**Hand-over after the visit to the army engineers' trials depot**

They need an uncrewed four-wheeled carrier that takes stores along forest tracks without a driver, and on which they can try out navigation equipment. They want 12 a year, at about 250,000 euro each. Their workshop has a welding set, a press, a hoist and hand tools.

**Work**
- Payload 400 kg on a flat deck; rated drive power 40 kW.
- 20 km/h on tracks. Laden, it climbs a 50% slope and holds there.
- Turns within an 8 m circle. 180 mm clear under everything when laden.
- Ten hours at about 5 km/h between refuellings, two of them with no engine running. Diesel is the only fuel they carry.
- −20 to +40 °C, full sun, rain and mud.

**Limits**
- For their trailer: 3.2 m long, 2.0 m wide, 2.1 m high with everything fitted, and 1,400 kg empty.
- Any electric traction is nominally 96 V. Their electricians are cleared for no more than 120 V DC.

**Must fit what they own**
- Spare wheels: 7J x 16, six holes on 139.7 mm, 110 mm bore, 6 mm offset, with 245/70 R16 tyres, 750 mm across.
- Trailers with a 50 mm ball coupling to ISO 1103.
- 3.25 t shackles with 19 mm pins, for recovery from either end.
- 24 V slave leads to STANAG 4074.

**Safety and sensing**
- A person at any corner can stop it, and so can a radio. The stop function is to meet ISO 13849 category 3.
- It must see obstacles all round, including the ground beside its own corners.

**Trial equipment**
- This includes a 27 inch, 230 V monitor. The arrangement changes from one trial to the next, and two people must be able to take it off within an hour.

How we build it, and who supplies us, is open.

# The design

**What the track asks for**

I size the drive for the brief's limit: 1,400 kg empty plus 400 kg, or 17.7 kN. A 50% slope takes 7.9 kN, and soft ground at a tenth of the load on the wheels another 1.6 kN. That is 9.5 kN, or 890 Nm at each of four 375 mm wheels. At 5 km/h on the level the wheels need 2.5 kW. With losses and about 1 kW for electronics and cooling, I count 4.1 kW.

**Where ten hours of energy come from**

A mechanical diesel drive cannot run two hours with its engine off. Batteries alone need 41 kWh, or 17 modules of 3.07 kWh and 29 kg at 80% use. That is about 310 kg more than four modules with a generator, and breaks the mass limit.

So it is a series hybrid. Four 25.6 V modules hold 12.3 kWh, which gives 9.8 / 4.1 = 2.4 hours of silence. A 6 kW diesel generator covers the average. Ten hours take about 16 litres at 0.4 l/kWh, and the tank holds about 39.

Forty kilowatts at 96 V is 417 A before losses; the modules bear 600 A. A service plug splits the string into halves below 60 V.

**Turning in eight metres**

Skid steering needs the fewest parts. But with a grip of 0.8, a 1,830 mm wheelbase and a 1,516 mm track, turning on the spot takes about 1,020 Nm a wheel, more than the slope does, and drags every tyre sideways. Steering one axle by 34 degrees gives a 9.5 m circle. Steering both gives 6.3 m.

Each wheel has its own ball screw inside the hull. Its 400 W gearmotor gives 11.7 Nm, which on a 10 mm lead at 90% is 6.6 kN. Turning a laden wheel at standstill takes about 420 Nm. At lock the lever is at worst 109 mm, so that is 3.9 kN, or 5.5 kN with 30% lost in the rod's bushes. A ball screw can be driven backwards, so the motor has a holding brake.

**One corner, used four times**

Carrier, wishbones, upright, steering and drive are the same at all four corners; across the vehicle they are turned round, not mirrored. The depot stocks one set, and we make 48 corners a year. Forging dies do not pay at that number and price, so carrier, wishbones and upright are milled from 7075-T6 plate. Acetal bushes run on 17-4PH sleeves that bear the pivot screws' preload. The ball studs' tapers sit in pressed-in steel seats, not in the aluminium.

The wheel moves about 105 mm up and 78 mm down. The damper moves 0.47 times as far as the wheel, so its 150 N/mm spring gives 33 N/mm there. At full bump the spring carries 13.4 kN and about 1,100 MPa. Plain wire does not bear that, so I buy a pre-set silicon-chrome spring.

A 3 g landing at the mass limit puts 3 x 4.4 / 0.47 = 28 kN into the damper. The 3 mm arch sheet should not take this in bending. Over each of the damper's two lugs stands a 4.76 mm rib, welded to arch, ledge, axle plate and deck. I estimate 300 MPa in the ribs and 360 MPa in the lower wishbone, both still to be tested.

**Motors in the hull, and their gears**

Hub motors would add over 22 kg of motor and brake to each wheel, and their power cables would flex. One central motor would need shafts through the battery's room. I put four 10 kW, 52 Nm motors in the hull, with jointed half shafts.

The slope needs a ratio of at least 18; at 20 km/h a 3,600 rpm motor allows 25. Two spur stages, 14:58 and 18:88, give 20.25: 1,010 Nm rated and 25 km/h. One module 3 stage from the same 14-tooth pinion would need a wheel 850 mm across. A planetary set is shorter, but its ring gear cannot be hobbed.

With brake and resolver, a drive unit reaches 376 mm into a tub 600 mm wide inside, so two cannot stand end to end. Each gearbox leans 30 degrees, in opposite senses, and the 160 mm motor bodies pass with 54 mm between them.

At peak torque the slow stage carries 1,440 / 0.087 = 16.6 kN on a 48 mm face. The gears are case-hardened 16MnCr5. Case and cover are milled 6061, located by one dowel in a hole and one in a slot, so any cover fits any case.

**A hull the depot can weld**

An aluminium hull is lighter, but heat softens it beside every repair weld. I use S355: mostly 3 mm sheet, laser-cut and folded, with 8 mm plates where the carriers bolt on. At twelve a year this needs no press tools. The tub is narrow between the wheels and opens into a full-width bay between the axles, for battery and generator. The pack slides out through a side door on taped rails. Just short of half way out, after some 545 mm, its 145 kg would tip. So its tray is slotted for the outer two of its four screws: with the inner two out and these slackened by a turn, it stops after 240 mm. They have red heads, and come out only when a lift table stands under the pack; from there the hoist lifts it. We supply the table, for 300 kg.

A steel firewall parts engine and exhaust from tank and battery. Hull covers are aluminium on 3 mm foam, which steel spacers, or bosses at the door, hold at 2 mm. The tow plate's bolts pass through guard, skin and a doubler on two ribs, which carry the pull to the axle plates.

**Shut bays in full sun**

Sealing out mud also seals in heat. I estimate that the skin passes 35 W/K. With 1,070 W of losses and 670 W of sun, the air would stand 50 K above outside: 90 °C on a 40 °C day, where the cells allow 60 °C. So computer, converter and generator controller have liquid cold plates, which take out 550 W, and each bulkhead fan blows through a water-to-air core. My estimate falls to 56 °C.

**Stopping and seeing**

Four buttons, two at each end, and a radio receiver feed a bought two-channel safety controller. Either output alone opens a contactor, removes torque and closes the spring brakes. These hold 4 x 60 x 20.25 / 0.375 = 13 kN, against 7.9 kN on the slope.

Four tilted lidars on the shoulders look down beside the corners; one at each end leans 18 degrees toward the ground ahead, and one on the mast looks all round. The shoulder hoods come in seven shapes for eight places, so they are printed in PA12; moulds would not pay.

**Equipment that changes with each trial**

A welded mast would have to be cut for each new arrangement. I use slotted aluminium profile on a plate with two rails, held to the hull by four M8 screws. The end lidars stand on separate rails. A mains inverter on the plate feeds the monitor from the slave socket.

**Cables, assembly and service**

Inverters sit on trays above the axles, so motor leads are short. No power cable crosses a moving joint; only brake hoses do.

The hull is welded from the belly upward and painted. Carriers go on, then actuators and drive units come down through the end hatches and are bolted from outside. Suspension, battery, tank, generator, cooler and trays follow, then covers, wheels and trial equipment. The middle deck cover opens only with the trial plate off; the end covers have only loose leads over them.

**Check against the brief**

- Payload 400 kg: to be tested. With the trial equipment on, stores go on the two end covers.
- 40 kW: missed on the hottest days. The motors are rated for it, and a full pack gives it for about a quarter of an hour, but above about 37 °C outside I expect the inverters to cut back. The drives need a larger radiator core; its size, and the room behind the grille, are to be worked out.
- 96 V system, 120 V limit: met at rest. The drives are of the 96 V class; the string is nominally 102 V and about 117 V when fully charged. Overshoot from braking downhill on a full pack is to be tested; the inverters are set to stop feeding back at 117 V and leave the braking to the discs. Whether these bear the heat of a long descent must be tested as well.
- 20 km/h: met, 25 km/h.
- 50% slope: 10.8 kN rated against 9.5 kN. The uphill wheels are lightly loaded. If they slip before they give 4.1 kN, the downhill motors must exceed their rated torque; by how much is to be worked out from the centre of gravity, and how long they can bear it from their maker's data. Climbing and holding are then to be tested.
- 8 m circle: met, 6.3 m.
- 180 mm clearance: about 200 mm laden, after 42 mm of spring travel and some 20 mm of tyre; to be tested.
- Ten hours, two silent: to be tested; 2.4 hours silent by calculation.
- Size: met, 2.83 x 1.76 x 1.89 m.
- 1,400 kg: my budget is 1,100 kg, but the pieces add up to about 1,270 kg. To be weighed.
- +40 °C: missed by about a degree. The cells take charge only up to 55 °C, which the bay reaches in full sun from about 39 °C outside, so the larger core must be sized for this too, and tested. −20 °C: to be tested. The pack's cells take no charge below 0 °C, so each module has a 200 W heating mat across its poles, fed by the generator, which then gives 4.1 + 0.8 = 4.9 of its 6 kW. From −20 to 5 °C a module's 29 kg take about 29 x 1 kJ/K x 25 K = 0.2 kWh, or a little over an hour. The buffer battery, which must start that engine, has the same kind of cells; its 4 kg take 28 Wh, or a good half hour of its 50 W mat, fed by the pack. The mats and a cold start must be tested.
- Rain and mud: to be tested. The 230 V inverter and monitor stand open to it, so both are bought sealed to IP65. The inverter has little heat to give off, as the monitor takes 40 W of its 800 VA; whether both stay cool enough in full sun must be tested as well.
- Wheels, shackles and slave leads: met as to fit. The ball fits the coupling. With a neck 70 mm lower it would sit at about 305 mm laden, some 45 mm under the band for road vehicles, and a trailer would run nose-down; this neck gives 438 - 42 - 20 = 376 mm. The end plate leans toward the coupling, but stays 65 mm from the ball's axis up to some 240 mm above its centre. The mains inverter must be unplugged to free the slave socket. Towing and recovery pulls are to be tested.
- Stop from any corner and by radio: four buttons and a receiver are fitted. Category 3: laid out for it, to be validated.
- All-round view and one-hour removal: to be tested.
- Price: not costed. Laser-cut plate, one corner design, printed hoods and bought drives serve it.

Weak spots that stay open:
- The extra mass lowers the ride by 12 mm. Laden, the spring reaches its stop at 1.5 times its standing load. Its rate and preload must be set anew for the weighed mass.
- The slow gears' flanks see an estimated 1,320 MPa of 1,470, with unground teeth. If the first set does not bear evenly across its face, the teeth must be ground.
- At full lock and travel, the tyre clears the spring by only about 15 mm, where mud can pack. If it jams there in trials, the steering stroke must be shortened, for which the 8 m circle leaves room.

Not yet in the model that follows:
- Holding up its release: the larger radiator core.
- Once the vehicle is weighed: the road springs' new rate and preload.

design.py (build123d, millimetres) builds the pieces and their assembly, and ends with product, the parts list, where each made piece names the folder of its shop programs. Its other words: bodies: what moves as one, the first standing still; joins: how the copies of a body hold; joints: a tree, each at 0 in the pose drawn; stops: copies that meet at the end of a range; loops: pins that close a linkage; couples: gears, screws, belts and cables; rolls: how it runs on the floor; springs: their two ends; cables: drawn only; order: each copy with the way it comes from, and how far; show: about six seconds of the product at work; along: threaded on before the wire is fixed; carries: the load of its use; yearly: how many are made in a year; spec: the ratings, loads, sizes and flows of such a product; drives: what moves each axis; tools: tool points with their payload. Part 1 of 7:

FILE: design.py
"""TAROS 4x4, an uncrewed series-hybrid carrier, with its navigation kit.

A welded steel hull carries four like corners. Each has double wishbones, a coil-over damper, a ball screw
that steers, and an inboard motor that drives its wheel through two spur stages and a jointed half shaft.
End A (tow ball) lies at -y, end B (camera cover) at +y, the generator at -x, the battery door at +x.
"""

from functools import cache
from math import acos, asin, atan2, cos, degrees, hypot, pi, radians, sin, sqrt, tan

from build123d import *


# ---- Stock ----
SHEET, PLATE_5, PLATE_6, PLATE_8, PLATE_10, PLATE_13, PLATE_19 = 3.04, 4.76, 6.35, 7.94, 9.53, 12.7, 19.05
THIN, SHELF_T, FIREWALL_T = 2.28, 1.9, 1.21  # cheeks and bulkheads; tank shelf; firewall
BEND_R, PLATE_BEND_R = 6, 10
LEAD_IN = 0.6
EDGE_BREAK = 0.3  # on the cut edges of plates that a hand meets; they are drawn square
GASKET_T, GASKET_GAP, SPACER = 3, 2, {6: 12, 8: 14}  # closed-cell EPDM foam, squeezed by a third; a steel ring at each screw sets the gap
RUBBER_GRIP = 0.976  # a cuff or a tyre's bead is made so much smaller than its seat
PITCH = {3: 0.5, 4: 0.7, 5: 0.8, 6: 1, 8: 1.25, 10: 1.5, 12: 1.75, 14: 2, 16: 2}  # ISO 261
CLEAR = {3: 3.4, 4: 4.5, 5: 5.5, 6: 6.6, 8: 9, 10: 11, 12: 13}
FINE = 1.5  # pitch of the fine threads
PANEL_THREAD, PANEL_HOLE, PANEL_KEY = 22, 22.5, (3.2, 13)  # IEC 60947-5-1 panel hole; width and reach of its key notch
CLINCH_HOLE, PAYLOAD_HOLE = 8.7, 14  # for pressed-in nuts M6 and M10

# ---- Hull: the lines on which its plates meet ----
BELLY_Z, CHIN_Z, LEDGE_Z, ARCH_Z, CREASE_Z, TIP_Z, SIDE_Z, TOP_Z = 268, 358, 655, 957, 965, 984, 1077, 1147
TUB_X, NOSE_X, BEVEL_X, KNEE_X, SIDE_X = 308, 469, 632, 686, 819
BAY_Y, AXLE_PLATE_Y, TIP_Y, NOSE_Y = 425, 700, 1003, 1334
NOSE_RAKE, CHIN_RAKE = 14, 40
BILGE_X, BILGE_Z, SILL_Z = 776, 335, 420
RECESS_X, RECESS_Z = 520, 1022
LEDGE_W = 25.4
LEDGE_X = TUB_X + LEDGE_W
TUB_IN = TUB_X - PLATE_8
BAY_IN = BAY_Y - THIN
SIDE_OUT = SIDE_X + SHEET
DECK_Z = TOP_Z + SHEET
RAMP_Y = BAY_Y + ARCH_Z - LEDGE_Z  # the arch rises at 45 degrees
FLOOR_RAIL, FLOOR_RAIL_Y, FLOOR_Z = 38.1, 330, 459  # battery and generator stand above their sills
TRAY_RAIL, TRAY_RAIL_X, TRAY_Z = 31.75, 356, 790  # the angle's heel lies inboard, which leaves the arch ribs their depth
RIB_X, RIB_HEAD_W, RIB_CLEAR, RIB_SWEEP = (415, 520), 50, 5, 60
RIB_HOLES = [(54, 461, 890), (44, 454, 970), (32, 448, 1040)]  # diameter, x, z
BAY_FAN_Z, FAN_BORE, FAN_CIRCLE = 480, 284, 340
FIREWALL_X, FIREWALL_LAND = SHEET / 2 - TUB_IN + FIREWALL_T, 12  # its face toward the battery
FIREWALL_WAYS = {  # the bore of each grommet, and its (y, z)
    "filler": (44, 60, 990), "feed": (13, -12, 1052), "return": (13, -60, 1052), "alternator": (13, -235, 900), "engine": (13, -235, 945),
    "starter": (19, -235, 1000), "fan": (13, -290, 1052), "to cooler": (19, -290, 960), "from cooler": (19, -345, 960),
}
GROMMET_WALL, DRAIN_HOLE = 5, 40
BREATHER_AT, BREATHER_THREAD, BREATHER_TAIL = (300, 1110), 12, 30  # the tank breathes high in the firewall, at the end away from the silencer
RELEASE_AT, RELEASE_SCREWS = (620, 700), [(-60, 0), (60, 0)]

# ---- Deck ----
HATCH_X, HATCH_Y, MID_HATCH_Y = 405, (450, 1150), 400
COAMING_W, COAMING_H, COAMING_X, COAMING_Y = 22.225, 15.875, 425, 1170
COVER_X, COVER_Y, COVER_GAP = 465, 1205, 1
COVER_Z = DECK_Z + COAMING_H + GASKET_GAP
COVER_SIDE_SCREWS, COVER_END_SCREWS, MID_COVER_SCREWS = (500, 700, 900, 1100), (-310, 0, 310), (-330, 0, 330)
SEAM_W, SEAM_SCREW = 25.4, 17  # the coaming under a seam between two covers, and from the seam to each row of screws
PAYLOAD_POINTS = [(0, 700), (0, 1000), (-310, 520), (310, 520)]
LID_X, LID_W, LID_L = -675, 270, 740
LID_SCREWS = [(x, y) for x in (-120, 120) for y in (-350, 0, 350)]
LID_GRIPS, GRIP_SCREWS = [(-92, -210), (-92, 210)], [(0, -10), (0, 10)]
CORNER_SCREWS = [(492, 1165), (478, 1222)]  # they shut two spare fixing points at each corner of the top
COWL_AT, FILLER_AT = (50, -160), (-20, 60)
COWL_COLLAR_D, COWL_COLLAR_T, COWL_NECK, DECK_SPIGOT = 60, 5, 26, 24
BASE_AT, BASE_PLUG_L, BASE_SCREWS = (562, 690), 18, [(x, y) for x in (-26, 26) for y in (-45, 45)]  # antenna bases

# ---- Ends ----
BROW_LIP_W, STOP_X, STOP_Z = 30, 355, 1032
COLLAR_D, COLLAR_T = 100, 14
GUARD_X, GUARD_TOP, GUARD_PITCH, GUARD_WINDOW = 298, 534, 112, 86
TOW_Z, TOW_BOLTS = 433, [(x, y) for x in (-41.5, 41.5) for y in (-28, 28)]  # 83 x 56 four-bolt flange
TOW_NECK_T, TOW_BALL_Y, TOW_SEAT_Z, TOW_SEAT_T = 38.1, 1332, 382, 42
TOW_FREE = 70  # from the ball's centre to the neck; ISO 1103 asks for 65
TOW_SHANK, TOW_SHANK_L, TOW_RIB, TOW_RIBS = 22, 30, 38.1, (-50, 50)
SHACKLE_Y, SHACKLE_Z = 1276, 465
WINDOW_Z, WINDOW_W, WINDOW_H = 983, 462, 142  # camera cover of end B
WINDOW_SCREWS = [(x, z) for x in (-186, -62, 62, 186) for z in (-60, 60)] + [(x, z) for x in (-220, 220) for z in (-28, 28)]
WINDOW_EYE_Z, DEPTH_CAMERA_SCREWS = -36, [(-22.5, 0), (22.5, 0)]
PANE, PANE_T = (102, 36), 1.5
CHEEK_SCREWS = [(36, 1091), (149, 989), (71, 872), (374, 987)]  # along the cheek from its top corner; height

# ---- Sides ----
OPENING_Y, OPENING_Z = 385, 452
DOOR_Y, DOOR_Z = 405, (432, 1012)
DOOR_SCREWS = [(y, z) for y in (-305, 0, 305) for z in DOOR_Z] + [(y, z) for y in (-DOOR_Y, DOOR_Y) for z in (527, 722, 917)]
RIM_H, RIM_INSET = 22.225, 11
BOSS_D, BOSS_H = 19.05, RIM_H + GASKET_GAP
PANEL_Y, PANEL_Z = 402, (442, 1124)
PANEL_OPENING_Y, PANEL_OPENING_Z = 368, (474, 1094)
PANEL_SCREWS = [(y, z) for y in (-386, 386) for z in (600, 810, 1020)] + [(y, 1109) for y in (-200, 200)]
PANEL_SILL_SCREWS = [(y, 457) for y in (-300, -100, 100, 300)]
FRAME_BAR = 19.05
GRILLE_W, GRILLE_H, GRILLE_D, GRILLE_Z = 380, 350, 34, 875
GRILLE_SCREWS = [(y, z) for y in (-216, 216) for z in (-80, 80)]
FILTER_W, FILTER_H, FILTER_Z, FILTER_D, FILTER_FLANGE = 440, 168, 586, 36, 2
FILTER_SCREWS = [(y, z) for y in (-238, 238) for z in (-55, 55)]
COOLER_GAP, COOLER_SEAL_T, COOLER_ARM = 5, 7, (-25, 105)  # behind the panel; the arms' edges from the grille's middle
COOLER_SCREWS, RADIATOR_SCREWS = [(y, z) for y in (-345, 345) for z in (-5, 85)], [(y, z) for y in (-216, 216) for z in (-135, 135)]
VISOR_Z, VISOR_SCREWS = 1058, [(-150, 24), (150, 24)]
CUT_OFF_AT, LATCH_AT = (300, 1058), (-280, 1066)
RECESS_FITTINGS = {"Power socket": (-345, 1090), "Data socket": (-235, 1072), "Display": (-105, 1095), "Master switch": (60, 1095), "Service socket": (140, 1090)}
SWITCH_PANEL, SWITCH_PANEL_Z, SWITCH_PANEL_SCREWS = (380, 112), 1090, [(y, z) for y in (-178, 178) for z in (1046, 1134)]
SLAVE_HOLE, SLAVE_SCREWS = 51, [(x, y) for x in (-25, 25) for y in (-25, 25)]  # STANAG 4074 receptacle, four M5
SHELL_HOLE, SHELL_SCREWS = 33, [(x, y) for x in (-14.7, 14.7) for y in (-14.7, 14.7)]  # MIL-DTL-38999 shell 19, square flange, four M3
FLARE_T, FLARE_IN, FLARE_OUT, FLARE_FOOT, FLARE_TIP = 4, 765, 882, 290, (882, 1122, 908)
STRIP_X, STRIP_W, SHORT_STRIP, LONG_STRIP = 792, 24, (-100, 100), (-170, 0, 170)
FLAP_STRIP_Z, TOP_STRIP_Y = 532, 860

# ---- Shoulder pods: u along the level line of the shoulder, v up its slope, from the lidar ----
POD_AT = (753, 999)
POD_OUTLINE = [(-13, -67, 12), (362, 215, 12), (-275, 215, 25), (-535, 90, 20)]
POD_WINDOW = [(-44, -3, 6), (-6, -41, 4), (41, -5, 4), (60, 17, 8), (250, 160, 8), (250, 190, 8), (-180, 190, 8), (-180, 110, 8)]  # a land of 16 to 25
POD_SCREWS = [(-430, 88), (-78, -22), (-255, 188)]
POD_UNDER_SCREWS = [(110, 40), (195, 104), (285, 185), (120, 202), (-70, 202)]
HOOD_TOP_Z, HOOD_WALL, HOOD_SETBACK = 1157, 4, 14
HOOD_TOP = [(312, 208), (330, 190), (150, 92), (-175, 116), (-202, 208)]
HOOD_FEET = [(312, 208), (330, 185), (70, -8), (-58, 32), (-150, 125), (-202, 208)]
HOOD_BROW = [(48, 8), (-40, 20)]
HOOD_SCREWS = [(30, 75), (30, 160), (215, 160), (-30, 75), (-30, 160), (-85, 105)]
POD_CABLE_HOLE, POD_LIDAR_TURN = (0, 120), 37  # the lidar's screws lie square to the plate's edge
FRONT_AERIAL, REAR_AERIAL, AERIAL_THREAD = (610, 1114), (678, 863), 12
POD_CAMERA, BLIND_CORNER = (684, 1090, 1110), (-1, -1)
SIDE_CAMERA, SIDE_CAMERA_SCREWS = (-350, 82), [(-30, 0), (30, 0)]
LIDAR_D, LIDAR_H, LIDAR_WINDOW = 86, 74, (32, 58)
LIDAR_SCREWS = [(x, y) for x in (-24, 24) for y in (-24, 24)]

# ---- Corner: x outward, y from the axle, z from the ground ----
AXLE_Y, WHEEL_X, TYRE_R, TYRE_W, TREAD_DEPTH, TREAD_PITCHES = 915, 758, 375, 248, 13, 36
RIM_R, RIM_HALF, RIM_LIP = 203, 89, 220  # ETRTO 7J x 16
STUD_CIRCLE, STUDS, CENTRE_BORE = 139.7, 6, 110
PIVOT_X, LOWER_PIVOT_Z, UPPER_PIVOT_Z = 352, 317, 562
LOWER_EYES, UPPER_EYES = (-135, 135), (-15, 135)
EYE_W, EYE_R, EYE_BORE, EYE_ROUND = 40, 22, 25, 12
BUSH_FLANGE, BUSH_L, SLEEVE_D, SLEEVE_L, PIVOT_BOLT = 1.9, 18, 20, 44, 14
LUG_GAP = SLEEVE_L + 0.1  # the bolt draws the outer lug in
LUG_OUTER, LUG_INNER, LUG_H, LUG_X, LUG_HOLE = 16, 24, 40, 371, 14.288  # 9/16 inch drill
ARM_T, ARM_END_T, ARM_END_R, BALL_SEAT = 44, 30, 30, 44
BALL_STUD, BALL_STUD_END, STUD_TAPER, TAPER_MOUTH, TAPER_TIGHT = 14, 15, 1 / 8, 20, 0.04  # ball studs with a 1:8 taper and M14 x 1.5
TAPER_SEAT, TAPER_FLANGE, EAR_LAND = 25, 3, 19  # the steel seat of a stud; from its axis to the upright's edge
KINGPIN_X, KINGPIN_LEAN, BALL_RISE = 675, 5, 126
EAR = (76, 94)  # inner and outer face of the upright's ears, from the wheel axis
CARRIER_Y, CARRIER_Z, CARRIER_FLOOR, CARRIER_RIM = 195, (270, 645), 15, 22.5
CARRIER_SCREWS = [(y, z) for y in (-182, 182) for z in (355, 515, 604)] + [(y, 632) for y in (-100, 0, 100)] + [(y, 283) for y in (-55, 55)]
DAMPER_Y, DAMPER_ON_ARM, DAMPER_TOP, DAMPER_EYE_W = -86, 165, (450, 695), 30  # the upper eye lies under the arch
SPRING_D, SPRING_WIRE, SPRING_COILS, SPRING_SEAT, SPRING_FITTED, SPRING_FREE = 100, 15, 5.5, 147, 221, 260
BUMP, DROOP = 18, 14
STEER_Y, STEER_Z, STEER_BALL_X, STEER_STROKE, STEER_WAY = 142, 433, 390, 80, 56
STEER_ARM = (-46, -28)  # faces of the steering arm, from the wheel axis
OUTPUT_Z, INNER_JOINT_X = 435, 360
BRAKE_UNION, UNION_X, UNION_L, UNION_HEAD = (60, 600), TUB_X + CARRIER_FLOOR, 32, 16
BRAKE_HOSE, HOSE_CLIP_AT, HOSE_CLIP_EYE = 10, (228, 18), (-16, 7)  # on the upper wishbone
SPLINE_TEETH, SPLINE_MINOR, SPLINE_MAJOR = 18, 25, 28
SPLINE = SPLINE_TEETH, SPLINE_MINOR, SPLINE_MAJOR

# Wheel end: distances outward from the kingpin
UPRIGHT_BACK, UPRIGHT_FACE, BEARING_AT, WHEEL_BEARING = 22, 48, 26, (40, 74, 36)
BEARING_END = BEARING_AT + WHEEL_BEARING[2]
WHEEL_SEAT = WHEEL_BEARING[1] - 0.1  # still tight in light alloy at 130 C
BOSS_END = BEARING_END - 0.1  # the ring stands proud, so that the retainer clamps it
HUB_FLANGE, HUB_NUT_SEAT, HUB_END = (71, 83), 86, 104
DISC_FACES, DISC_D, WHEEL_FACE, WHEEL_DISC_T = (53, 65), 270, 89, 5
CALIPER_BOLTS, CALIPER_FACE = [(-72, -44), (-72, 44)], 36
RETAINER_CIRCLE = 92

# ---- Gearbox: x from the output to the motor, z inward from the tub ----
GEARBOX_LEAN = 30
# At 1,440 Nm the slow stage has 1,320 MPa on its flanks and 320 MPa at its roots; 16MnCr5 endures 1,470 and 600.
SLOW_MODULE, SLOW_PINION, SLOW_WHEEL, SLOW_SHIFT = 3, 14, 58, 0.35
FAST_MODULE, FAST_PINION, FAST_WHEEL = 2, 18, 88
BACKLASH = 0.12
LAY_U = SLOW_MODULE * (SLOW_PINION + SLOW_WHEEL) / 2
MOTOR_U = LAY_U + FAST_MODULE * (FAST_PINION + FAST_WHEEL) / 2
CASE_ROOM, CASE_WALL = [(0, 93), (LAY_U, 93), (MOTOR_U, 76)], 16
CASE_FLOOR, CASE_SPLIT, CASE_ROOF, CASE_BACK, CASE_WEB = 20, 62, 102, 124, 8
CASE_SPIGOT, CASE_SPIGOT_L = 80, 12
SLOW_FACE, FAST_FACE = (24, 72), (79, 99)
OUTPUT_BEARING, ROLLER_BEARING, OUTPUT_SEAL = (40, 68, 15), (25, 52, 15), (40, 58, 8)
OUTPUT_SEAT, LAY_SEAT, MOTOR_SHAFT, MOTOR_SPLINE = 45, 30, 25, (14, 17.5, 20)  # the spline: teeth, minor and major diameter
KEY_PLAY = 0.04  # in the hub's keyway
OUTPUT_KEY, LAY_KEY = (14, 9, 40, 5.5), (8, 7, 18, 4)  # DIN 6885: width, height, length, depth in the shaft
TIGHT = {LAY_SEAT: 0.05, OUTPUT_SEAT: 0.07}  # interference of a gear on its ground seat
ALLOY_SEAT = 0.02  # N7: so much under size is a bearing's seat in light alloy; the ring drops out when the case is warmed
END_FLOAT = 0.4  # of each shaft, between the ribs of its two NJ bearings
MOTOR_D, MOTOR_L, MOTOR_SPIGOT, MOTOR_CIRCLE, MOTOR_FLANGE = 160, 180, 130, 165, 11  # IEC 60072 flange FF165
BRAKE_L, BRAKE_CIRCLE, RESOLVER_CIRCLE = 50, 132, 64
OIL_PLUGS = [(-70, -40), (108, 78)]  # drain, filler

# ---- Steering actuator: z inward from the tub, x up ----
BLOCK_L, BLOCK_W, REGISTER_H = 100, 57, 3
GUIDE_L, ROD_D, ROD_BUSH = 130, 35, (35, 39, 30)
GUIDE_BAR, GUIDE_END, GUIDE_WAIST = (101.6, 57.15), 26, 52
STEER_TUBE, STEER_WALL, SLIDER_L, BALL_NUT_L, NUT_THREAD = 50.8, 3.175, 32, 35, 30
SCREW_D, SCREW_LEAD, THRUST_BEARING = 20, 10, (15, 35, 16)
ROD_TIP = round(TUB_IN - STEER_BALL_X) + 22
SLIDER_AT = GUIDE_L + REGISTER_H + STEER_STROKE
THRUST_AT = SLIDER_AT + SLIDER_L + BALL_NUT_L + STEER_STROKE + REGISTER_H
THRUST_L, ADAPTOR_L = 18, 18
TIE_BOLTS = [(-39, 0), (39, 0)]
GUIDE_SCREWS = [(x, y) for x in (-36, 36) for y in (-17, 17)]
GEARMOTOR_SCREWS = [(x, y) for x in (-23, 23) for y in (-23, 23)]
BELLOWS_SEAT, BELLOWS_SEAT_L, BELLOWS_TIP = 100, 12, 102

# ---- Inside the hull ----
PACK_X, PACK_L, PACK_W = 250, 1040, 688
TAPE_W, TAPE_T, CLEAT_Y, CLEAT_NOTCH = 30, 1, 329, 12
MODULE, MODULE_PITCH = (236, 480, 215), 250
MODULE_SCREWS = [(x, y) for x in (-80, 80) for y in (-253, 253)]
PACK_SCREWS = [(x, y) for x in (150, 430) for y in (-FLOOR_RAIL_Y, FLOOR_RAIL_Y)]  # in reach of the door; two cleats hold the far end
PACK_SLIDE = 240  # so far the pack comes out before its outer screws, whose heads are painted red, stop it; it would tip at 545
HANDLES, HANDLE_SCREWS = [(494, -150), (494, 150)], [(0, -75), (0, 75)]
PACK_HOOD_Y, PACK_HOOD_H = 275, 265
PACK_HOOD_SCREWS = [(x, y) for x in (-400, -135, 135, 400) for y in (-300, 300)]
GENERATOR_X, GENERATOR_FEET, MOUNT_H = -540, (-140, 140), 30
TANK_X, TANK, TANK_FEET = -40, (380, 400, 270), [(x, y) for x in (-120, 120) for y in (-226, 226)]
TANK_SHELF_Z, SHELF_LIP_X, SHELF_LIP, SHELF_DRAIN, DRAIN_TUBE = 752, 175, 65, (-270, 392), (19.05, 1.6)
TANK_NECK = (FILLER_AT[1], FIREWALL_WAYS["filler"][2] - TANK_SHELF_Z - SHEET)
TANK_DRAIN, TANK_END_X = (150, 20), TANK[0] / 2 - 6
SENDER_HOLE, SENDER_SCREWS = 40, 54  # SAE J1810 five-screw flange
TRAY_Y, TRAY_W, TRAY_L = 800, 784, 640
TRAY_SCREWS = [(x, y) for x in (-374, 374) for y in (-300, -10, 300)]
RISER_Y = 240  # from the axle to where the steering lead comes up
TRAY_CABLE_HOLE = (140, AXLE_Y - RISER_Y - TRAY_Y)
UNITS = {  # length, width, height, sockets on top
    "Inverter": (200, 150, 80, 9), "Steering driver": (110, 70, 35, 2), "Computer": (260, 180, 85, 11), "Network switch": (230, 70, 40, 8),
    "Brake pump": (160, 120, 110, 6), "Data radio": (170, 90, 40, 9), "Stop receiver": (90, 60, 35, 2), "Buffer battery": (150, 120, 160, 3),
    "Contactor box": (280, 200, 110, 13), "Converter": (240, 130, 60, 15), "Inertial unit": (80, 50, 30, 3), "Generator controller": (130, 110, 60, 6),
    "Safety relay": (200, 70, 60, 12), "Service plug": (110, 70, 70, 2), "Coolant pump": (190, 90, 80, 9),
}
AXLE_UNITS = [("Inverter", 215, 200), ("Inverter", -215, 200), ("Steering driver", 215, 60), ("Steering driver", -215, 60)]
TRAY_A_UNITS = AXLE_UNITS + [("Brake pump", -215, -225), ("Data radio", -215, -70), ("Stop receiver", 260, -50), ("Buffer battery", 260, -225), ("Network switch", 28, -250)]
TRAY_B_UNITS = AXLE_UNITS + [("Computer", -215, -205), ("Network switch", -210, -45), ("Safety relay", 240, -45)]
PACK_UNITS = [("Contactor box", 310, -130), ("Converter", 340, 150), ("Inertial unit", 10, -60), ("Generator controller", 60, 150), ("Service plug", 400, 28)]
SHELF_UNITS = [("Coolant pump", -40, -345)]
FIN_H, SOCKET_ROW = 14, 36  # on top of a unit: the depth of its fins, and the strip that they leave to its sockets
COLD_PLATE_T, COUPLING_D, COUPLING_H, COUPLING_INSET, WATER_BORE = 10, 22, 24, 28, 10
BAY_COOLER, BAY_COOLER_MATRIX, BAY_COOLER_TANK = (300, 340, 28), 220, 24  # width, height, depth; across its tubes; height of each tank
BAY_COOLER_TAILS, HOSE_TAIL_D, HOSE_TAIL_L = (50, -50), 13, 30
BOARD_AT, BOARD_L, BOARD_W, BOARD_T, STANDOFF_H = (245, -225), 150, 100, 1.6, 10
BOARD_HOLES = [(x, y) for x in (-70, 0, 70) for y in (-30, 30)]
BOARD_COVER_SCREWS = [(-104, 0), (104, 0)]

# ---- Navigation kit ----
KIT_RAIL_X, KIT_RAIL_Y, KIT_RAIL = 490, 660, (25.4, 50.8, 3.175)
KIT_RAIL_SCREWS, KIT_PLATE_SCREWS, TOOL_HOLE = (-562, 562), (-280, 190), 16
KIT_PLATE_Y = (-335, 235)
KIT_Z = DECK_Z + KIT_RAIL[1] + PLATE_8
MAST_PROFILE, END_PROFILE, SLOT_W, SLOT_LIP, SLOT_ROOM, SLOT_DEPTH = 30, 40, 8.2, 2.2, 16.5, 9  # slot 8
MAST_X, MAST_Y, LOWER_POST_Y, UPPER_POST_Y = 80, -28, 75, 50
FOOT_RAIL, LOWER_POST, MID_RAIL, UPPER_POST, TOP_RAIL, MONITOR_RAIL, END_RAIL = 530, 236, 262, 250, 285, 335, 1030
FOOT_RAIL_Y, MONITOR_RAIL_Y = -48, 5
BRACKET_L, BRACKET_T, BRACKET_HOLE = 34, 4, 21
STRAP_W, STRAP_REACH, STRAP_Z = 25, 28, 1155
LIDAR_PLATE, CAGE_R, CAGE_H = 130, 76, 98
LIDAR_PLATE_SCREWS = [(0, -UPPER_POST_Y), (0, UPPER_POST_Y)]
STAND_H, STAND_FOOT, STAND_OUT, STAND_TILT, STAND_SCREWS = 80, 12.5, 14, 18, [(-34, 0), (34, 0)]
MONITOR, MONITOR_X, MONITOR_Y, MONITOR_RAIL_Z = (630, 350, 22), -184, -78, 1357
VESA = (-50, 50)  # VESA 100, M4
CHOCK, CHOCK_Y = (130, 38, 26), (130, -190)
MAINS_BOX, MAINS_AT = (325, 160, 100), (333, -90)
MAINS_SCREWS = [(x, y) for x in (-130, 110) for y in (-55, 55)]


# ======== Features and frames ========

X, Y, Z = Vector(1, 0, 0), Vector(0, 1, 0), Vector(0, 0, 1)
HERE, CENTRE = Location(), [(0, 0)]
ALONG_X = Plane.YZ.location  # sketches in (y, z), heights along +x
FROM_FRONT = Plane.XZ.location  # sketches in (x, z), heights along -y
OVER = Rot(0, 180, 0)
QUADRANTS = [(1, 1), (-1, 1), (-1, -1), (1, -1)]


def aim(at, z_dir, x_dir=None):
    """A frame at a point, with its z along a direction."""
    return Plane(origin=at, x_dir=x_dir, z_dir=z_dir).location


def point(frame, *xyz):
    return (frame * Pos(*xyz)).position


def way_of(frame, direction):
    return point(frame, *direction) - frame.position


def local(frame, *points):
    """Points as (x, y) in a frame."""
    return [tuple(point(frame.inverse(), *p))[:2] for p in points]


def handed(frame, sx, sy):
    """A frame's image in a quadrant. Where that is a reflection, the piece is mirrored in its own x."""
    def image(v):
        return Vector(v.X * sx, v.Y * sy, v.Z)
    return aim(image(frame.position), image(way_of(frame, Z)), image(way_of(frame, X)) * sx * sy)


def turned_over(frame, sx, sy, thickness):
    """The place of a flat plate in a quadrant: its mirror image is the same plate turned over."""
    return handed(frame, sx, sy) * (HERE if sx == sy else Pos(0, 0, thickness) * OVER)


def polar(r, angle, u=0):
    return u + r * cos(radians(angle)), r * sin(radians(angle))


def circle_of(d, count, start=0, u=0):
    return [polar(d / 2, start + 360 * k / count, u) for k in range(count)]


def shifted(points, dx, dy):
    return [(x + dx, y + dy, *rest) for x, y, *rest in points]


def both_sides(half):
    """An outline that is symmetric about x = 0, from its right half."""
    return [*half, *[(-x, *rest) for x, *rest in reversed(half) if x]]


def face_up(edges):
    face = Face(Wire(edges))
    return face if face.normal_at().Z > 0 else -face


def outline(*corners):
    """A sketch through corners (x, y), or (x, y, radius) where they are rounded."""
    spots, runs, edges = [Vector(*c[:2]) for c in corners], [], []
    for k, corner in enumerate(corners):
        at = spots[k]
        if len(corner) < 3 or not corner[2]:
            runs.append([at])
            continue
        back, on = (spots[k - 1] - at).normalized(), (spots[(k + 1) % len(spots)] - at).normalized()
        half, r = acos(back.dot(on)) / 2, corner[2]
        runs.append([at + back * (r / tan(half)), at + (back + on).normalized() * (r / sin(half) - r), at + on * (r / tan(half))])
    for run, after in zip(runs, runs[1:] + runs[:1]):
        if len(run) == 3:
            edges.append(Edge.make_three_point_arc(*run))
        if (after[0] - run[-1]).length > 1e-6:
            edges.append(Edge.make_line(run[-1], after[0]))
    return face_up(edges)


def span(x0, x1, y0, y1, r=0):
    return outline((x0, y0, r), (x1, y0, r), (x1, y1, r), (x0, y1, r))


def rect(w, h, r=0, at=(0, 0)):
    return span(at[0] - w / 2, at[0] + w / 2, at[1] - h / 2, at[1] + h / 2, r)


def disc(d, at=(0, 0)):
    return Face(Wire.make_circle(d / 2, Plane(origin=(*at, 0))))


def hexagon(flats):
    return outline(*circle_of(flats / cos(pi / 6), 6))


def pad(sketch, z0, z1, on=HERE, mode=Mode.ADD):
    """Extrudes a sketch, or several, between two heights of a frame."""
    faces = [on * Pos(0, 0, min(z0, z1)) * f for f in (sketch if isinstance(sketch, list) else [sketch])]
    extrude(faces, abs(z1 - z0), dir=way_of(on, Z), mode=mode)


def pocket(sketch, z0, z1, on=HERE):
    pad(sketch, z0, z1, on, Mode.SUBTRACT)


def holes(d, points, z0, z1, on=HERE):
    pocket([disc(d, p) for p in points], z0, z1, on)


def bore(d, z0, z1, on=HERE):
    pocket(disc(d), z0, z1, on)


def tapped(d, points, mouth, end, on=HERE):
    """Blind threads, with the tap drill three pitches deeper."""
    holes(d, points, mouth, end, on)
    holes(round(d - PITCH[d] + 0.01, 1), points, end, end + 3 * PITCH[d] * (1 if end > mouth else -1), on)


def turn(*profile, on=HERE, mode=Mode.ADD):
    """Revolves corners (radius, z) about the z of a frame."""
    revolve(on * FROM_FRONT * outline(*profile), Axis(on.position, way_of(on, Z)), mode=mode)


def bored(d, points, mouth, floor, on=HERE):
    """H7 seats, each with a lead-in chamfer."""
    r, inward = d / 2, LEAD_IN if floor > mouth else -LEAD_IN
    for p in points:
        turn((0, mouth), (r + LEAD_IN, mouth), (r, mouth + inward), (r, floor), (0, floor), on=on * Pos(*p), mode=Mode.SUBTRACT)


def countersunk(d, points, top, depth, on=HERE):
    """Holes for ISO 10642 heads."""
    head, shank = 1.12 * d, CLEAR[d] / 2
    for p in points:
        turn((0, top), (head, top), (shank, top - head + shank), (shank, top - depth), (0, top - depth), on=on * Pos(*p), mode=Mode.SUBTRACT)


def keyed_holes(points, z0, z1, on=HERE):
    """Panel holes with the notch that keeps a switch from turning."""
    holes(PANEL_HOLE, points, z0, z1, on)
    pocket([rect(*PANEL_KEY, at=(x, y + PANEL_KEY[1] / 2)) for x, y in points], z0, z1, on)


def unit_screws(name, x=0, y=0):
    length, width = UNITS[name][:2]
    rows = (0,) if width < 100 else (12 - width / 2, width / 2 - 12)
    return [(x + side * (length / 2 + 9), y + row) for side in (-1, 1) for row in rows]


def all_unit_screws(units):
    return [p for unit in units for p in unit_screws(*unit)]


def ball(d, at=(0, 0, 0), mode=Mode.ADD):
    add(Pos(*at) * Solid.make_sphere(d / 2), mode=mode)


def normal_of(corners):
    return sum((a.cross(b) for a, b in zip(corners, corners[1:] + corners[:1])), Vector()).normalized()


def facet_frame(corners, toward):
    """The frame of a flat plate through corners, with its thickness on the side toward a direction."""
    corners = [Vector(c) for c in corners]
    normal = normal_of(corners)
    return aim(corners[0], normal if normal.dot(Vector(toward)) > 0 else -normal, corners[1] - corners[0])


def trimmed(corners, at, inward):
    """What is left of a facet beyond a line."""
    kept = []
    for a, b in zip(corners, corners[1:] + corners[:1]):
        da, db = (a - at).dot(inward), (b - at).dot(inward)
        if da > -1e-6:
            kept.append(a)
        if da * db < 0 and min(abs(da), abs(db)) > 1e-6:
            kept.append(a + (b - a) * (da / (da - db)))
    return kept


def fold(facets, thickness, radius, toward, origin=(0, 0, 0)):
    """A bent sheet. Facets are corners (x, y, z) or (x, y, z, radius); two that share an edge are joined by a bend.

    The metal lies on the side of the first facet that looks toward the given direction.
    """
    rounds = [(Vector(*tuple(c)[:3]) - Vector(origin), tuple(c)[3]) for f in facets for c in f if len(tuple(c)) > 3]
    facets = [[Vector(*tuple(c)[:3]) - Vector(origin) for c in f] for f in facets]
    if normal_of(facets[0]).dot(Vector(toward)) < 0:
        facets[0].reverse()
    bends = []
    for k, child in enumerate(facets[1:], 1):
        j, a, b = next((j, a, b) for j, f in enumerate(facets[:k]) for a, b in zip(f, f[1:] + f[:1]) if a in child and b in child)
        if child[child.index(a) - 1] != b:
            child.reverse()
        bends.append((j, k, a, (b - a).normalized()))
    normals, flats, knees = [normal_of(f) for f in facets], list(facets), []
    for j, k, a, along in bends:
        angle = atan2(normals[j].cross(normals[k]).dot(along), normals[j].dot(normals[k]))
        r = radius if angle > 0 else -radius - thickness
        into_j, into_k, setback = normals[j].cross(along), along.cross(normals[k]), r * tan(angle / 2)
        flats[j] = trimmed(flats[j], a + into_j * setback, into_j)
        flats[k] = trimmed(flats[k], a + into_k * setback, into_k)
        knees.append((angle, r, a + into_j * setback, a + into_k * setback))
    for flat, normal in zip(flats, normals):
        frame = aim(flat[0], normal)
        radii = [next((r for at, r in rounds if at == c), 0) for c in flat]
        pad(outline(*[(*p, r) for p, r in zip(local(frame, *flat), radii)]), 0, thickness, frame)
    for (j, k, a, along), (angle, r, start, end) in zip(bends, knees):
        ends = [[(c - a).dot(along) for c in flats[i] if (c - on).cross(along).length < 1e-4] for i, on in ((j, start), (k, end))]
        p, q = start + along * max(map(min, ends)), start + along * min(map(max, ends))
        section = Face(Wire.make_polygon([p, q, q + normals[j] * thickness, p + normals[j] * thickness]))
        revolve(section, Axis(start - normals[j] * r, along if angle > 0 else -along), abs(degrees(angle)))


def fold_strip(path, z0, z1, thickness, radius, toward, on=HERE, corner=0):
    """A bent sheet of one width: a path (x, y) in a frame, between two of its heights."""
    def corner_at(k, z):
        return (*point(on, *path[k], z), corner if k in (0, len(path) - 1) else 0)
    fold([[corner_at(k, z0), corner_at(k + 1, z0), corner_at(k + 1, z1), corner_at(k, z1)] for k in range(len(path) - 1)], thickness, radius, toward)


def other_hand(piece):
    with BuildPart() as part:
        add(piece)
        mirror(about=Plane.YZ, mode=Mode.REPLACE)
    return part.part


# ======== The list of pieces ========

PIECES = {}
S355, S235, GEAR_STEEL, SHAFT_STEEL = "structural steel S355", "mild steel S235", "case-hardening steel 16MnCr5", "alloy steel 42CrMo4"
AL_SHEET, AL, AL_HARD, AL_PROFILE = "aluminium 5052-H32", "aluminium 6061-T6", "aluminium 7075-T6", "aluminium 6063-T6"
OLIVE, BLACK, GREY = "#555845 paint", "#1c1d1f paint", "#6b6f73 paint"
BLACK_PLASTIC, RUBBER, RED, ZINC, BRIGHT = "#26282c plastic", "black rubber", "#d8232a plastic", "zinc steel", "aluminium"


def made(name, material, finish, **more):
    """Lists a piece that the shop makes."""
    def listed(make):
        PIECES[name] = {"folder": make.__name__.removeprefix("make_"), "material": material, "finish": finish, **more}
        return cache(make)
    return listed


def bought(name, sold_as, finish=None, grams=None, **more):
    """Lists a standard part, or a part of a bought unit."""
    def listed(make):
        PIECES[name] = {k: v for k, v in {"bought": sold_as, "finish": finish, "grams": grams, **more}.items() if v is not None}
        return cache(make)
    return listed


def threads(d, z0, z1, points=((0, 0),), male=False, pitch=None, on=HERE):
    return [{"male": male, "d": d, "pitch": pitch or PITCH[d], "from": list(point(on, *p, z0)), "to": list(point(on, *p, z1))} for p in points]


# ======== Hull weldment ========

def nose_y(z):
    return NOSE_Y - (CREASE_Z - z) * tan(radians(NOSE_RAKE))


def cheek_y(x):
    return NOSE_Y - (x - NOSE_X) * (NOSE_Y - TIP_Y) / (SIDE_X - NOSE_X)


def arch_z(x):
    return LEDGE_Z + (x - LEDGE_X) * (ARCH_Z - LEDGE_Z) / (KNEE_X - LEDGE_X)


def root_of(line):
    """Where a straight-line function is zero."""
    return line(0) / (line(0) - line(1))


CHIN_Y = nose_y(CHIN_Z) - (CHIN_Z - BELLY_Z) * tan(radians(CHIN_RAKE))
JOWL_X = root_of(lambda x: cheek_y(x) - nose_y(arch_z(x)))  # cheek, end plate and arch meet here
JOWL = Vector(JOWL_X, cheek_y(JOWL_X), arch_z(JOWL_X))
CORNER, CREASE = Vector(NOSE_X, NOSE_Y, TOP_Z), Vector(NOSE_X, NOSE_Y, CREASE_Z)
TIP, TIP_FOOT = Vector(SIDE_X, TIP_Y, TIP_Z), Vector(SIDE_X, TIP_Y, ARCH_Z)
KNEE, SIDE = Vector(KNEE_X, cheek_y(KNEE_X), ARCH_Z), Vector(SIDE_X, BAY_Y, SIDE_Z)
SHOULDER_UP = normal_of([CORNER, SIDE, TIP])
PEAK = Vector(BEVEL_X, root_of(lambda y: (Vector(BEVEL_X, y, TOP_Z) - CORNER).dot(SHOULDER_UP)), TOP_Z)
SHOULDER = aim((*POD_AT, root_of(lambda z: (Vector(*POD_AT, z) - CORNER).dot(SHOULDER_UP))), SHOULDER_UP, CORNER - PEAK)
POD = SHOULDER * Pos(0, 0, SHEET + PLATE_8)
CHEEK_ALONG = Vector(SIDE_X - NOSE_X, TIP_Y - NOSE_Y, 0).normalized()
CHEEK_OUT = Z.cross(CHEEK_ALONG)
CHEEK_POINTS = [aim(Vector(NOSE_X, NOSE_Y, z) + CHEEK_ALONG * s, CHEEK_OUT, -CHEEK_ALONG) for s, z in CHEEK_SCREWS]
NOSE_HOME = Vector(0, NOSE_Y, CREASE_Z)
BROW = aim((0, NOSE_Y, 0), Y, -X)  # inside face of the upright part of the end plate
BEVEL_CORNERS = [PEAK, SIDE, (BEVEL_X, BAY_Y, TOP_Z)]
SLOPE_CORNERS = [(LEDGE_X, BAY_Y, LEDGE_Z), (LEDGE_X, nose_y(LEDGE_Z), LEDGE_Z), JOWL, KNEE, (KNEE_X, RAMP_Y, ARCH_Z)]
RAMP_SETBACK = SHEET / sqrt(2)
RAMP_FOOT = (BAY_Y + RAMP_SETBACK, LEDGE_Z + RAMP_SETBACK)
RAMP_CORNERS = [(root_of(lambda x: arch_z(x) - RAMP_FOOT[1]), *RAMP_FOOT), (SIDE_X, *RAMP_FOOT), (SIDE_X, RAMP_Y, ARCH_Z), (KNEE_X, RAMP_Y, ARCH_Z)]
ROOF_CORNERS = [(KNEE_X, RAMP_Y, ARCH_Z), (SIDE_X, RAMP_Y, ARCH_Z), TIP_FOOT, KNEE]
BEVEL, SLOPE, RAMP, ROOF = (facet_frame(c, Z) for c in (BEVEL_CORNERS, SLOPE_CORNERS, RAMP_CORNERS, ROOF_CORNERS))
FLAP_STRIP = aim((STRIP_X, BAY_Y, FLAP_STRIP_Z), Y, Z)
RAMP_STRIP = aim((STRIP_X, (BAY_Y + RAMP_Y) / 2, (LEDGE_Z + ARCH_Z) / 2), Y - Z, Y + Z)
ROOF_STRIP = aim((STRIP_X, TOP_STRIP_Y, ARCH_Z), -Z, Y)
GEARBOX = aim((TUB_IN, 0, OUTPUT_Z), -X, (0, -sin(radians(GEARBOX_LEAN)), cos(radians(GEARBOX_LEAN))))
ACTUATOR = aim((TUB_IN, STEER_Y, STEER_Z), -X, Z)
CASE_BOLT_R = CASE_ROOM[0][1] + CASE_WALL / 2
CASE_MOUNTS = [polar(CASE_BOLT_R, 180), polar(CASE_BOLT_R, 240), *[(u, side * CASE_BOLT_R) for u in (30, 60) for side in (-1, 1)]]
DRIVE_BOLTS = local(ALONG_X, *[point(GEARBOX, *p) for p in CASE_MOUNTS], *[point(ACTUATOR, *p) for p in GUIDE_SCREWS])


def raked(z):
    """A frame on the inside of the raked end plate, with its z outward and its y up the plate."""
    return aim((0, nose_y(z), z), (0, cos(radians(NOSE_RAKE)), -sin(radians(NOSE_RAKE))), -X)


def across(*half):
    """A facet that is symmetric about x = 0, from its right half."""
    return both_sides([tuple(c) for c in half])


BROW_LIP = CORNER + (PEAK - CORNER) * (BROW_LIP_W / (NOSE_Y - PEAK.Y))  # the end plate is folded over to meet the top plate


def end_plate():
    knee = (TUB_X, nose_y(CHIN_Z), CHIN_Z)
    rake = across(CREASE, JOWL, (LEDGE_X, nose_y(LEDGE_Z), LEDGE_Z), (TUB_X, nose_y(LEDGE_Z), LEDGE_Z), knee)
    fold([rake, across(CORNER, CREASE), across(BROW_LIP, CORNER), across(knee, (TUB_X, CHIN_Y, BELLY_Z))], SHEET, BEND_R, Y, NOSE_HOME)
    holes(PANEL_HOLE, [(-STOP_X, STOP_Z), (STOP_X, STOP_Z)], 0, SHEET, Pos(-NOSE_HOME) * BROW)


@made("End plate A", S355, OLIVE)
def make_end_plate_a():
    with BuildPart() as part:
        end_plate()
        holes(CLEAR[10], TOW_BOLTS, 0, SHEET, Pos(-NOSE_HOME) * raked(TOW_Z))
    return part.part


@made("End plate B", S355, OLIVE)
def make_end_plate_b():
    half, above, below = 200, 60, 36  # opening behind the camera cover
    with BuildPart() as part:
        end_plate()
        pocket(span(-half, half, CREASE_Z - 5, CREASE_Z + above), -5, 5, Pos(-NOSE_HOME) * BROW)
        pocket(span(-half, half, -below, 0), -5, 5, Pos(-NOSE_HOME) * raked(CREASE_Z))
        holes(CLEAR[6], [p for p in shifted(WINDOW_SCREWS, 0, WINDOW_Z) if p[1] > CREASE_Z], 0, SHEET, Pos(-NOSE_HOME) * BROW)
    return part.part


@made("Cheek right", S355, OLIVE)
def make_cheek_right():
    flank = [TIP, TIP_FOOT, (SIDE_X, RAMP_Y, ARCH_Z), (SIDE_X, BAY_Y, LEDGE_Z), SIDE]
    with BuildPart() as part:
        fold([flank, [CORNER, CREASE, JOWL, KNEE, TIP_FOOT, TIP]], THIN, BEND_R, X, TIP)
        for at in CHEEK_POINTS:
            bore(CLEAR[8], 0, THIN, Pos(-TIP) * at)
    return part.part


@made("Cheek left", S355, OLIVE)
def make_cheek_left():
    return other_hand(make_cheek_right())


BILGE = Pos(-TUB_X, 0) * Rot(0, degrees(atan2(BILGE_Z - BELLY_Z, BILGE_X - TUB_X)), 0)
BELLY_DRAINS = [HERE, BILGE * Pos(-45, 0)]  # under the battery and under the generator
OIL_DRIP = point(GEARBOX, *OIL_PLUGS[0], CASE_BACK + 10)
TUB_DRAINS = [(side * OIL_DRIP.X, AXLE_Y - BAY_Y + side * OIL_DRIP.Y) for side in (-1, 1)]  # under the gearboxes' drain plugs


@made("Belly", S355, OLIVE)
def make_belly():
    half = [(TUB_X, 0), (BILGE_X, BILGE_Z - BELLY_Z), (SIDE_X, SILL_Z - BELLY_Z)]
    with BuildPart() as part:
        fold_strip([(-x, z) for x, z in reversed(half)] + half, -BAY_Y, BAY_Y, SHEET, BEND_R, -X, FROM_FRONT)
        for at in BELLY_DRAINS:
            bore(DRAIN_HOLE, -SHEET, 0, at)
        holes(DRAIN_TUBE[0] + 0.05, [SHELF_DRAIN], -SHEET, 0)
    return part.part


@made("Tub floor", S355, OLIVE)
def make_tub_floor():
    with BuildPart() as part:
        pad(span(-TUB_X, TUB_X, 0, CHIN_Y - BAY_Y), 0, SHEET)
        holes(DRAIN_HOLE, TUB_DRAINS, 0, SHEET)
    return part.part

@bought("Drain valve", "one-way slit drain valve for a 40 mm hole in 3 mm sheet", RUBBER, 12, material="rubber NBR")
def make_drain_valve():
    r = DRAIN_HOLE / 2
    with BuildPart() as part:
        turn((0, -SHEET - 2), (r + 4, -SHEET - 2), (r + 4, -SHEET), (r, -SHEET), (r, 0), (r + 1, 0), (r, 2), (r - 3, 2), (r - 3, -SHEET), (0, -SHEET))
        pocket(rect(r, 1), -SHEET - 2, -SHEET)
    return part.part


FAN_SCREWS = circle_of(FAN_CIRCLE, 4, 45)
BULKHEAD_NUTS = [(x, FLAP_STRIP_Z + s) for x in (-STRIP_X, STRIP_X) for s in SHORT_STRIP] + shifted(FAN_SCREWS, 0, BAY_FAN_Z)
RELEASE_NUTS = shifted(RELEASE_SCREWS, *RELEASE_AT)


@made("Bulkhead", S355, OLIVE)
def make_bulkhead():
    bilge = [(TUB_X, BELLY_Z, BEND_R), (BILGE_X, BILGE_Z, BEND_R), (SIDE_X, SILL_Z)]
    top = [(SIDE_X, SIDE_Z), (BEVEL_X, TOP_Z), (-SIDE_X, TOP_Z)]
    # Ways for cables and air, all on the battery's side of the firewall
    ways = [span(FIREWALL_X + FIREWALL_LAND, 340, TANK_SHELF_Z + SHELF_LIP + 10, 1115, 40), disc(FAN_BORE, (0, BAY_FAN_Z)), span(440, 770, 740, 980, 40)]
    with BuildPart() as part:
        pad(outline(*bilge, *top, *both_sides(bilge)[3:]), 0, THIN)
        pocket(ways + [rect(100, 340, 30, (x, BAY_FAN_Z + 30)) for x in (-220, 220)], 0, THIN)
        holes(CLINCH_HOLE, BULKHEAD_NUTS + RELEASE_NUTS, 0, THIN)
    return part.part


@made("Keel web", S355, OLIVE)
def make_keel_web():
    height = FLOOR_Z - FLOOR_RAIL - BELLY_Z
    with BuildPart() as part:
        pad(span(20 - BAY_IN, BAY_IN - 20, 0, height), 0, SHEET)
        pocket([rect(160, height - 50, 30, (y, height / 2)) for y in (-200, 0, 200)], 0, SHEET)
    return part.part


def angle_section(leg, wall):
    return outline((0, 0), (leg, 0), (leg, wall), (wall, wall), (wall, leg), (0, leg))


FLOOR_GAUGE = 22  # from the heel of the angle to its holes
FLOOR_HEEL, PACK_END = FLOOR_RAIL_Y + FLOOR_GAUGE, PACK_X - PACK_L / 2
RAIL_HOLES = sorted({PACK_X + x for x, _ in PACK_SCREWS} | {GENERATOR_X + x for x in GENERATOR_FEET})


@made("Floor rail", S355, OLIVE)
def make_floor_rail():
    with BuildPart() as part:
        pad(angle_section(FLOOR_RAIL, PLATE_6), -SIDE_X, SIDE_X, ALONG_X)
        holes(8, [(x, FLOOR_GAUGE) for x in RAIL_HOLES], 0, PLATE_6)
    return part.part


@made("Pack guide", S355, OLIVE)
def make_pack_guide():  # keeps the sliding pack on its rails
    with BuildPart() as part:
        bar(PLATE_6, PLATE_6, PACK_L)
    return part.part


@made("Pack cleat", S355, OLIVE)
def make_pack_cleat():  # enters a notch of the battery tray and holds it down
    slot = TAPE_T + PLATE_6 + 0.2
    with BuildPart() as part:
        pad(outline((-20, 0), (CLEAT_NOTCH, 0), (CLEAT_NOTCH, slot), (30, slot), (45, slot + 4), (45, 24, 5), (-20, 24, 5)), 0, PLATE_8)
    return part.part


@bought("Slide tape", "self-adhesive UHMW-PE wear tape 30 x 1", "white plastic", 30)
def make_slide_tape():  # the 145 kg pack slides on it with about 250 N
    with BuildPart() as part:
        pad(span(PACK_END + 2 * CLEAT_NOTCH, SIDE_X, -TAPE_W / 2, TAPE_W / 2), 0, TAPE_T)
        holes(CLEAR[8], [(x, 0) for x in RAIL_HOLES if x > 0], 0, TAPE_T)
    return part.part


@made("Firewall", S235, OLIVE)
def make_firewall():  # shuts the engine and its exhaust off from tank, battery and drives
    def rail_way(side):
        heel, top, leg, wall = FLOOR_HEEL + 0.3, FLOOR_Z + 0.3, FLOOR_RAIL + 0.6, PLATE_6 + 0.6
        return outline(*[(side * (heel - y), top - z) for y, z in ((0, 0), (leg, 0), (leg, wall), (wall, wall), (wall, leg), (0, leg))])
    with BuildPart() as part:
        pad(span(-BAY_IN, BAY_IN, BELLY_Z, TOP_Z), 0, FIREWALL_T)
        pocket([rail_way(-1), rail_way(1)], 0, FIREWALL_T)
        pocket([disc(d + 2 * GROMMET_WALL, at) for d, *at in FIREWALL_WAYS.values()], 0, FIREWALL_T)
        holes(CLEAR[BREATHER_THREAD], [BREATHER_AT], 0, FIREWALL_T)
    return part.part


WALL_GROMMETS = {13: "Lead grommet", 19: "Hose grommet", 44: "Filler grommet"}


def wall_grommet(d):
    r = d / 2 + GROMMET_WALL
    with BuildPart() as part:
        turn((d / 2, -2), (r, -2), (r + 1, 0), (r, 0), (r, FIREWALL_T), (r + 4, FIREWALL_T), (r + 4, FIREWALL_T + 3, 2), (d / 2, FIREWALL_T + 3))
    return part.part


@bought("Lead grommet", "fire-retardant sealing grommet, 13 mm bore", RUBBER, 4, material="rubber CR")
def make_lead_grommet():
    return wall_grommet(13)


@bought("Hose grommet", "fire-retardant sealing grommet, 19 mm bore", RUBBER, 6, material="rubber CR")
def make_hose_grommet():
    return wall_grommet(19)


@bought("Filler grommet", "fire-retardant sealing grommet, 44 mm bore", RUBBER, 11, material="rubber CR")
def make_filler_grommet():
    return wall_grommet(44)


SHELF_NUTS = shifted(TANK_FEET, TANK_X, 0) + all_unit_screws(SHELF_UNITS)


@made("Tank shelf", S355, OLIVE)
def make_tank_shelf():  # with firewall and bulkheads it makes a tight pan, which drains through the belly
    with BuildPart() as part:
        fold_strip([(FIREWALL_X, 0), (SHELF_LIP_X, 0), (SHELF_LIP_X, SHELF_LIP)], -BAY_IN, BAY_IN, SHELF_T, BEND_R / 2, -Z, FROM_FRONT)
        holes(CLINCH_HOLE, SHELF_NUTS, -SHELF_T, 0)
        holes(DRAIN_TUBE[0] - 2 * DRAIN_TUBE[1], [SHELF_DRAIN], -SHELF_T, 0)
    return part.part


@made("Drain pipe", S235, OLIVE)
def make_drain_pipe():  # it passes through the belly and is welded from below
    return round_tube(*DRAIN_TUBE, TANK_SHELF_Z - SHELF_T - BELLY_Z + SHEET)


TRAY_RAIL_L = nose_y(TRAY_Z) - BAY_Y


def tray_rail(direction):
    with BuildPart() as part:
        pad(angle_section(TRAY_RAIL, PLATE_5), 0, direction * TRAY_RAIL_L, ALONG_X)
        split(bisect_by=Plane((direction * TRAY_RAIL_L, 0, 0), z_dir=(direction, 0, tan(radians(NOSE_RAKE)))), keep=Keep.BOTTOM)
        holes(6, [(direction * (TRAY_Y + y - BAY_Y), x - TRAY_RAIL_X) for x, y in TRAY_SCREWS if x > 0], 0, PLATE_5)
    return part.part


@made("Tray rail left", S355, OLIVE)
def make_tray_rail_left():
    return tray_rail(-1)


@made("Tray rail right", S355, OLIVE)
def make_tray_rail_right():
    return tray_rail(1)


@made("Tub side", S355, OLIVE)
def make_tub_side():
    with BuildPart() as part:
        pad(span(0, AXLE_PLATE_Y - BAY_Y, 0, LEDGE_Z - BELLY_Z), 0, SHEET)
    return part.part


def axle_plate(end):
    """The side of the tub at a corner; the end plate lies toward +y or -y of it."""
    edge = [(AXLE_PLATE_Y, BELLY_Z, 0), (CHIN_Y, BELLY_Z, 0), (nose_y(CHIN_Z), CHIN_Z, BEND_R), (nose_y(LEDGE_Z), LEDGE_Z, 0), (AXLE_PLATE_Y, LEDGE_Z, 0)]
    with BuildPart() as part:
        pad(outline(*[(end * (y - AXLE_Y), z, r) for y, z, r in edge]), 0, PLATE_8)
        holes(CASE_SPIGOT + 1, [(0, OUTPUT_Z)], 0, PLATE_8)
        holes(52, [(STEER_Y, STEER_Z)], 0, PLATE_8)
        holes(CLEAR[8], DRIVE_BOLTS, 0, PLATE_8)
        holes(8, CARRIER_SCREWS, 0, PLATE_8)
        holes(12, [BRAKE_UNION], 0, PLATE_8)
    return part.part


@made("Axle plate right", S355, OLIVE)
def make_axle_plate_right():
    return axle_plate(1)


@made("Axle plate left", S355, OLIVE)
def make_axle_plate_left():
    return axle_plate(-1)


@made("Tub ledge", S355, OLIVE)
def make_tub_ledge():
    with BuildPart() as part:
        pad(rect(LEDGE_W, PLATE_6), 0, nose_y(LEDGE_Z - PLATE_6) - BAY_Y)
    return part.part


@made("Arch slope", S355, OLIVE)
def make_arch_slope():
    with BuildPart() as part:
        pad(outline(*local(SLOPE, *SLOPE_CORNERS)), 0, SHEET)
    return part.part


@made("Arch ramp", S355, OLIVE)
def make_arch_ramp():
    with BuildPart() as part:
        pad(outline(*local(RAMP, *RAMP_CORNERS)), 0, SHEET)
        holes(CLINCH_HOLE, local(RAMP, *[point(RAMP_STRIP, s, 0) for s in LONG_STRIP]), 0, SHEET)
    return part.part


@made("Arch roof", S355, OLIVE)
def make_arch_roof():
    inner, outer, in_bend, knee = local(ROOF, *ROOF_CORNERS)
    with BuildPart() as part:
        pad(outline(inner, outer, (*in_bend, 20), knee), 0, SHEET)
        holes(CLINCH_HOLE, local(ROOF, *[point(ROOF_STRIP, s, 0) for s in SHORT_STRIP]), 0, SHEET)
    return part.part


@made("Arch rib", S355, OLIVE)
def make_arch_rib():  # one stands over each damper lug, and leads its load into the axle plate and the deck
    lift, (inner, outer), toe = SHEET / way_of(SLOPE, Z).Z, RIB_X, TUB_IN + 1
    under_rail = TRAY_Z - TRAY_RAIL - RIB_CLEAR * sqrt(2) - (TRAY_RAIL_X + PLATE_5)  # z - x along the edge that passes the tray's rail at 45 degrees
    foot = [(toe, toe + under_rail), (toe, LEDGE_Z), (root_of(lambda x: arch_z(x) + lift - LEDGE_Z), LEDGE_Z)]
    edge = [(inner, TOP_Z), (inner, inner + under_rail, RIB_SWEEP), *foot, (outer, arch_z(outer) + lift), (inner + RIB_HEAD_W, TOP_Z)]
    with BuildPart() as part:
        pad(outline(*shifted(edge, -inner, -TOP_Z)), 0, PLATE_5)
        pocket([disc(d, (x - inner, z - TOP_Z)) for d, x, z in RIB_HOLES], 0, PLATE_5)
    return part.part


@made("Damper lug", S355, OLIVE)
def make_damper_lug():
    x, z = DAMPER_TOP
    edge = [(348, arch_z(348)), (x + 26, z - 21, 20), (x + 30, z + 66, 40), (560, arch_z(560))]
    with BuildPart() as part:
        pad(outline(*shifted(edge, -x, -z)), 0, PLATE_6)
        bore(12.5, 0, PLATE_6)
    return part.part


@made("Shoulder plate", S355, OLIVE)
def make_shoulder_plate():
    with BuildPart() as part:
        pad(outline(*local(SHOULDER, CORNER, TIP, SIDE, PEAK)), 0, SHEET)
        pocket(outline(*POD_WINDOW), 0, SHEET)
        holes(CLEAR[8], POD_SCREWS, 0, SHEET)
        holes(CLEAR[6], POD_UNDER_SCREWS, 0, SHEET)
        holes(26, [SIDE_CAMERA], 0, SHEET)
    return part.part


@made("Shoulder bevel", S355, OLIVE)
def make_shoulder_bevel():
    with BuildPart() as part:
        pad(outline(*local(BEVEL, *BEVEL_CORNERS)), 0, SHEET)
    return part.part


TOP_PLATE_NUTS = shifted(LID_SCREWS, LID_X, 0) + [(sx * x, sy * y) for sx, sy in QUADRANTS for x, y in shifted(BASE_SCREWS, *BASE_AT) + CORNER_SCREWS]


@made("Top plate", S355, OLIVE)
def make_top_plate():
    end = both_sides([(BEVEL_X, BAY_Y), (BEVEL_X, PEAK.Y), (BROW_LIP.X, BROW_LIP.Y)])
    half = [(RECESS_X + SHEET, BAY_IN), (BEVEL_X, BAY_IN), *end[1:], (-SIDE_X, BAY_Y)]
    hatches = [span(-HATCH_X, HATCH_X, a, b, 20) for a, b in (HATCH_Y, (-HATCH_Y[1], -HATCH_Y[0]))]
    hatches.append(span(FIREWALL_X + FIREWALL_LAND, HATCH_X, -MID_HATCH_Y, MID_HATCH_Y, 20))
    with BuildPart() as part:
        pad(outline(*half, *[(x, -y) for x, y in reversed(half)]), 0, SHEET)
        pocket([*hatches, rect(LID_W - 60, LID_L - 70, 20, (LID_X, 0))], 0, SHEET)
        holes(CLINCH_HOLE, TOP_PLATE_NUTS, 0, SHEET)
        holes(26, [(sx * BASE_AT[0], sy * BASE_AT[1]) for sx, sy in QUADRANTS], 0, SHEET)
        holes(CLEAR[8], [(x, y) for x in (-KIT_RAIL_X, KIT_RAIL_X) for y in KIT_RAIL_SCREWS], 0, SHEET)
    return part.part


KEYED_FITTINGS = [RECESS_FITTINGS[name] for name in ("Display", "Master switch")]
SLAVE_FIXINGS = shifted(SLAVE_SCREWS, *RECESS_FITTINGS["Power socket"])


def shell_cut_out(name, on=HERE):
    holes(SHELL_HOLE, [RECESS_FITTINGS[name]], 0, SHEET, on)
    holes(3, shifted(SHELL_SCREWS, *RECESS_FITTINGS[name]), 0, SHEET, on)
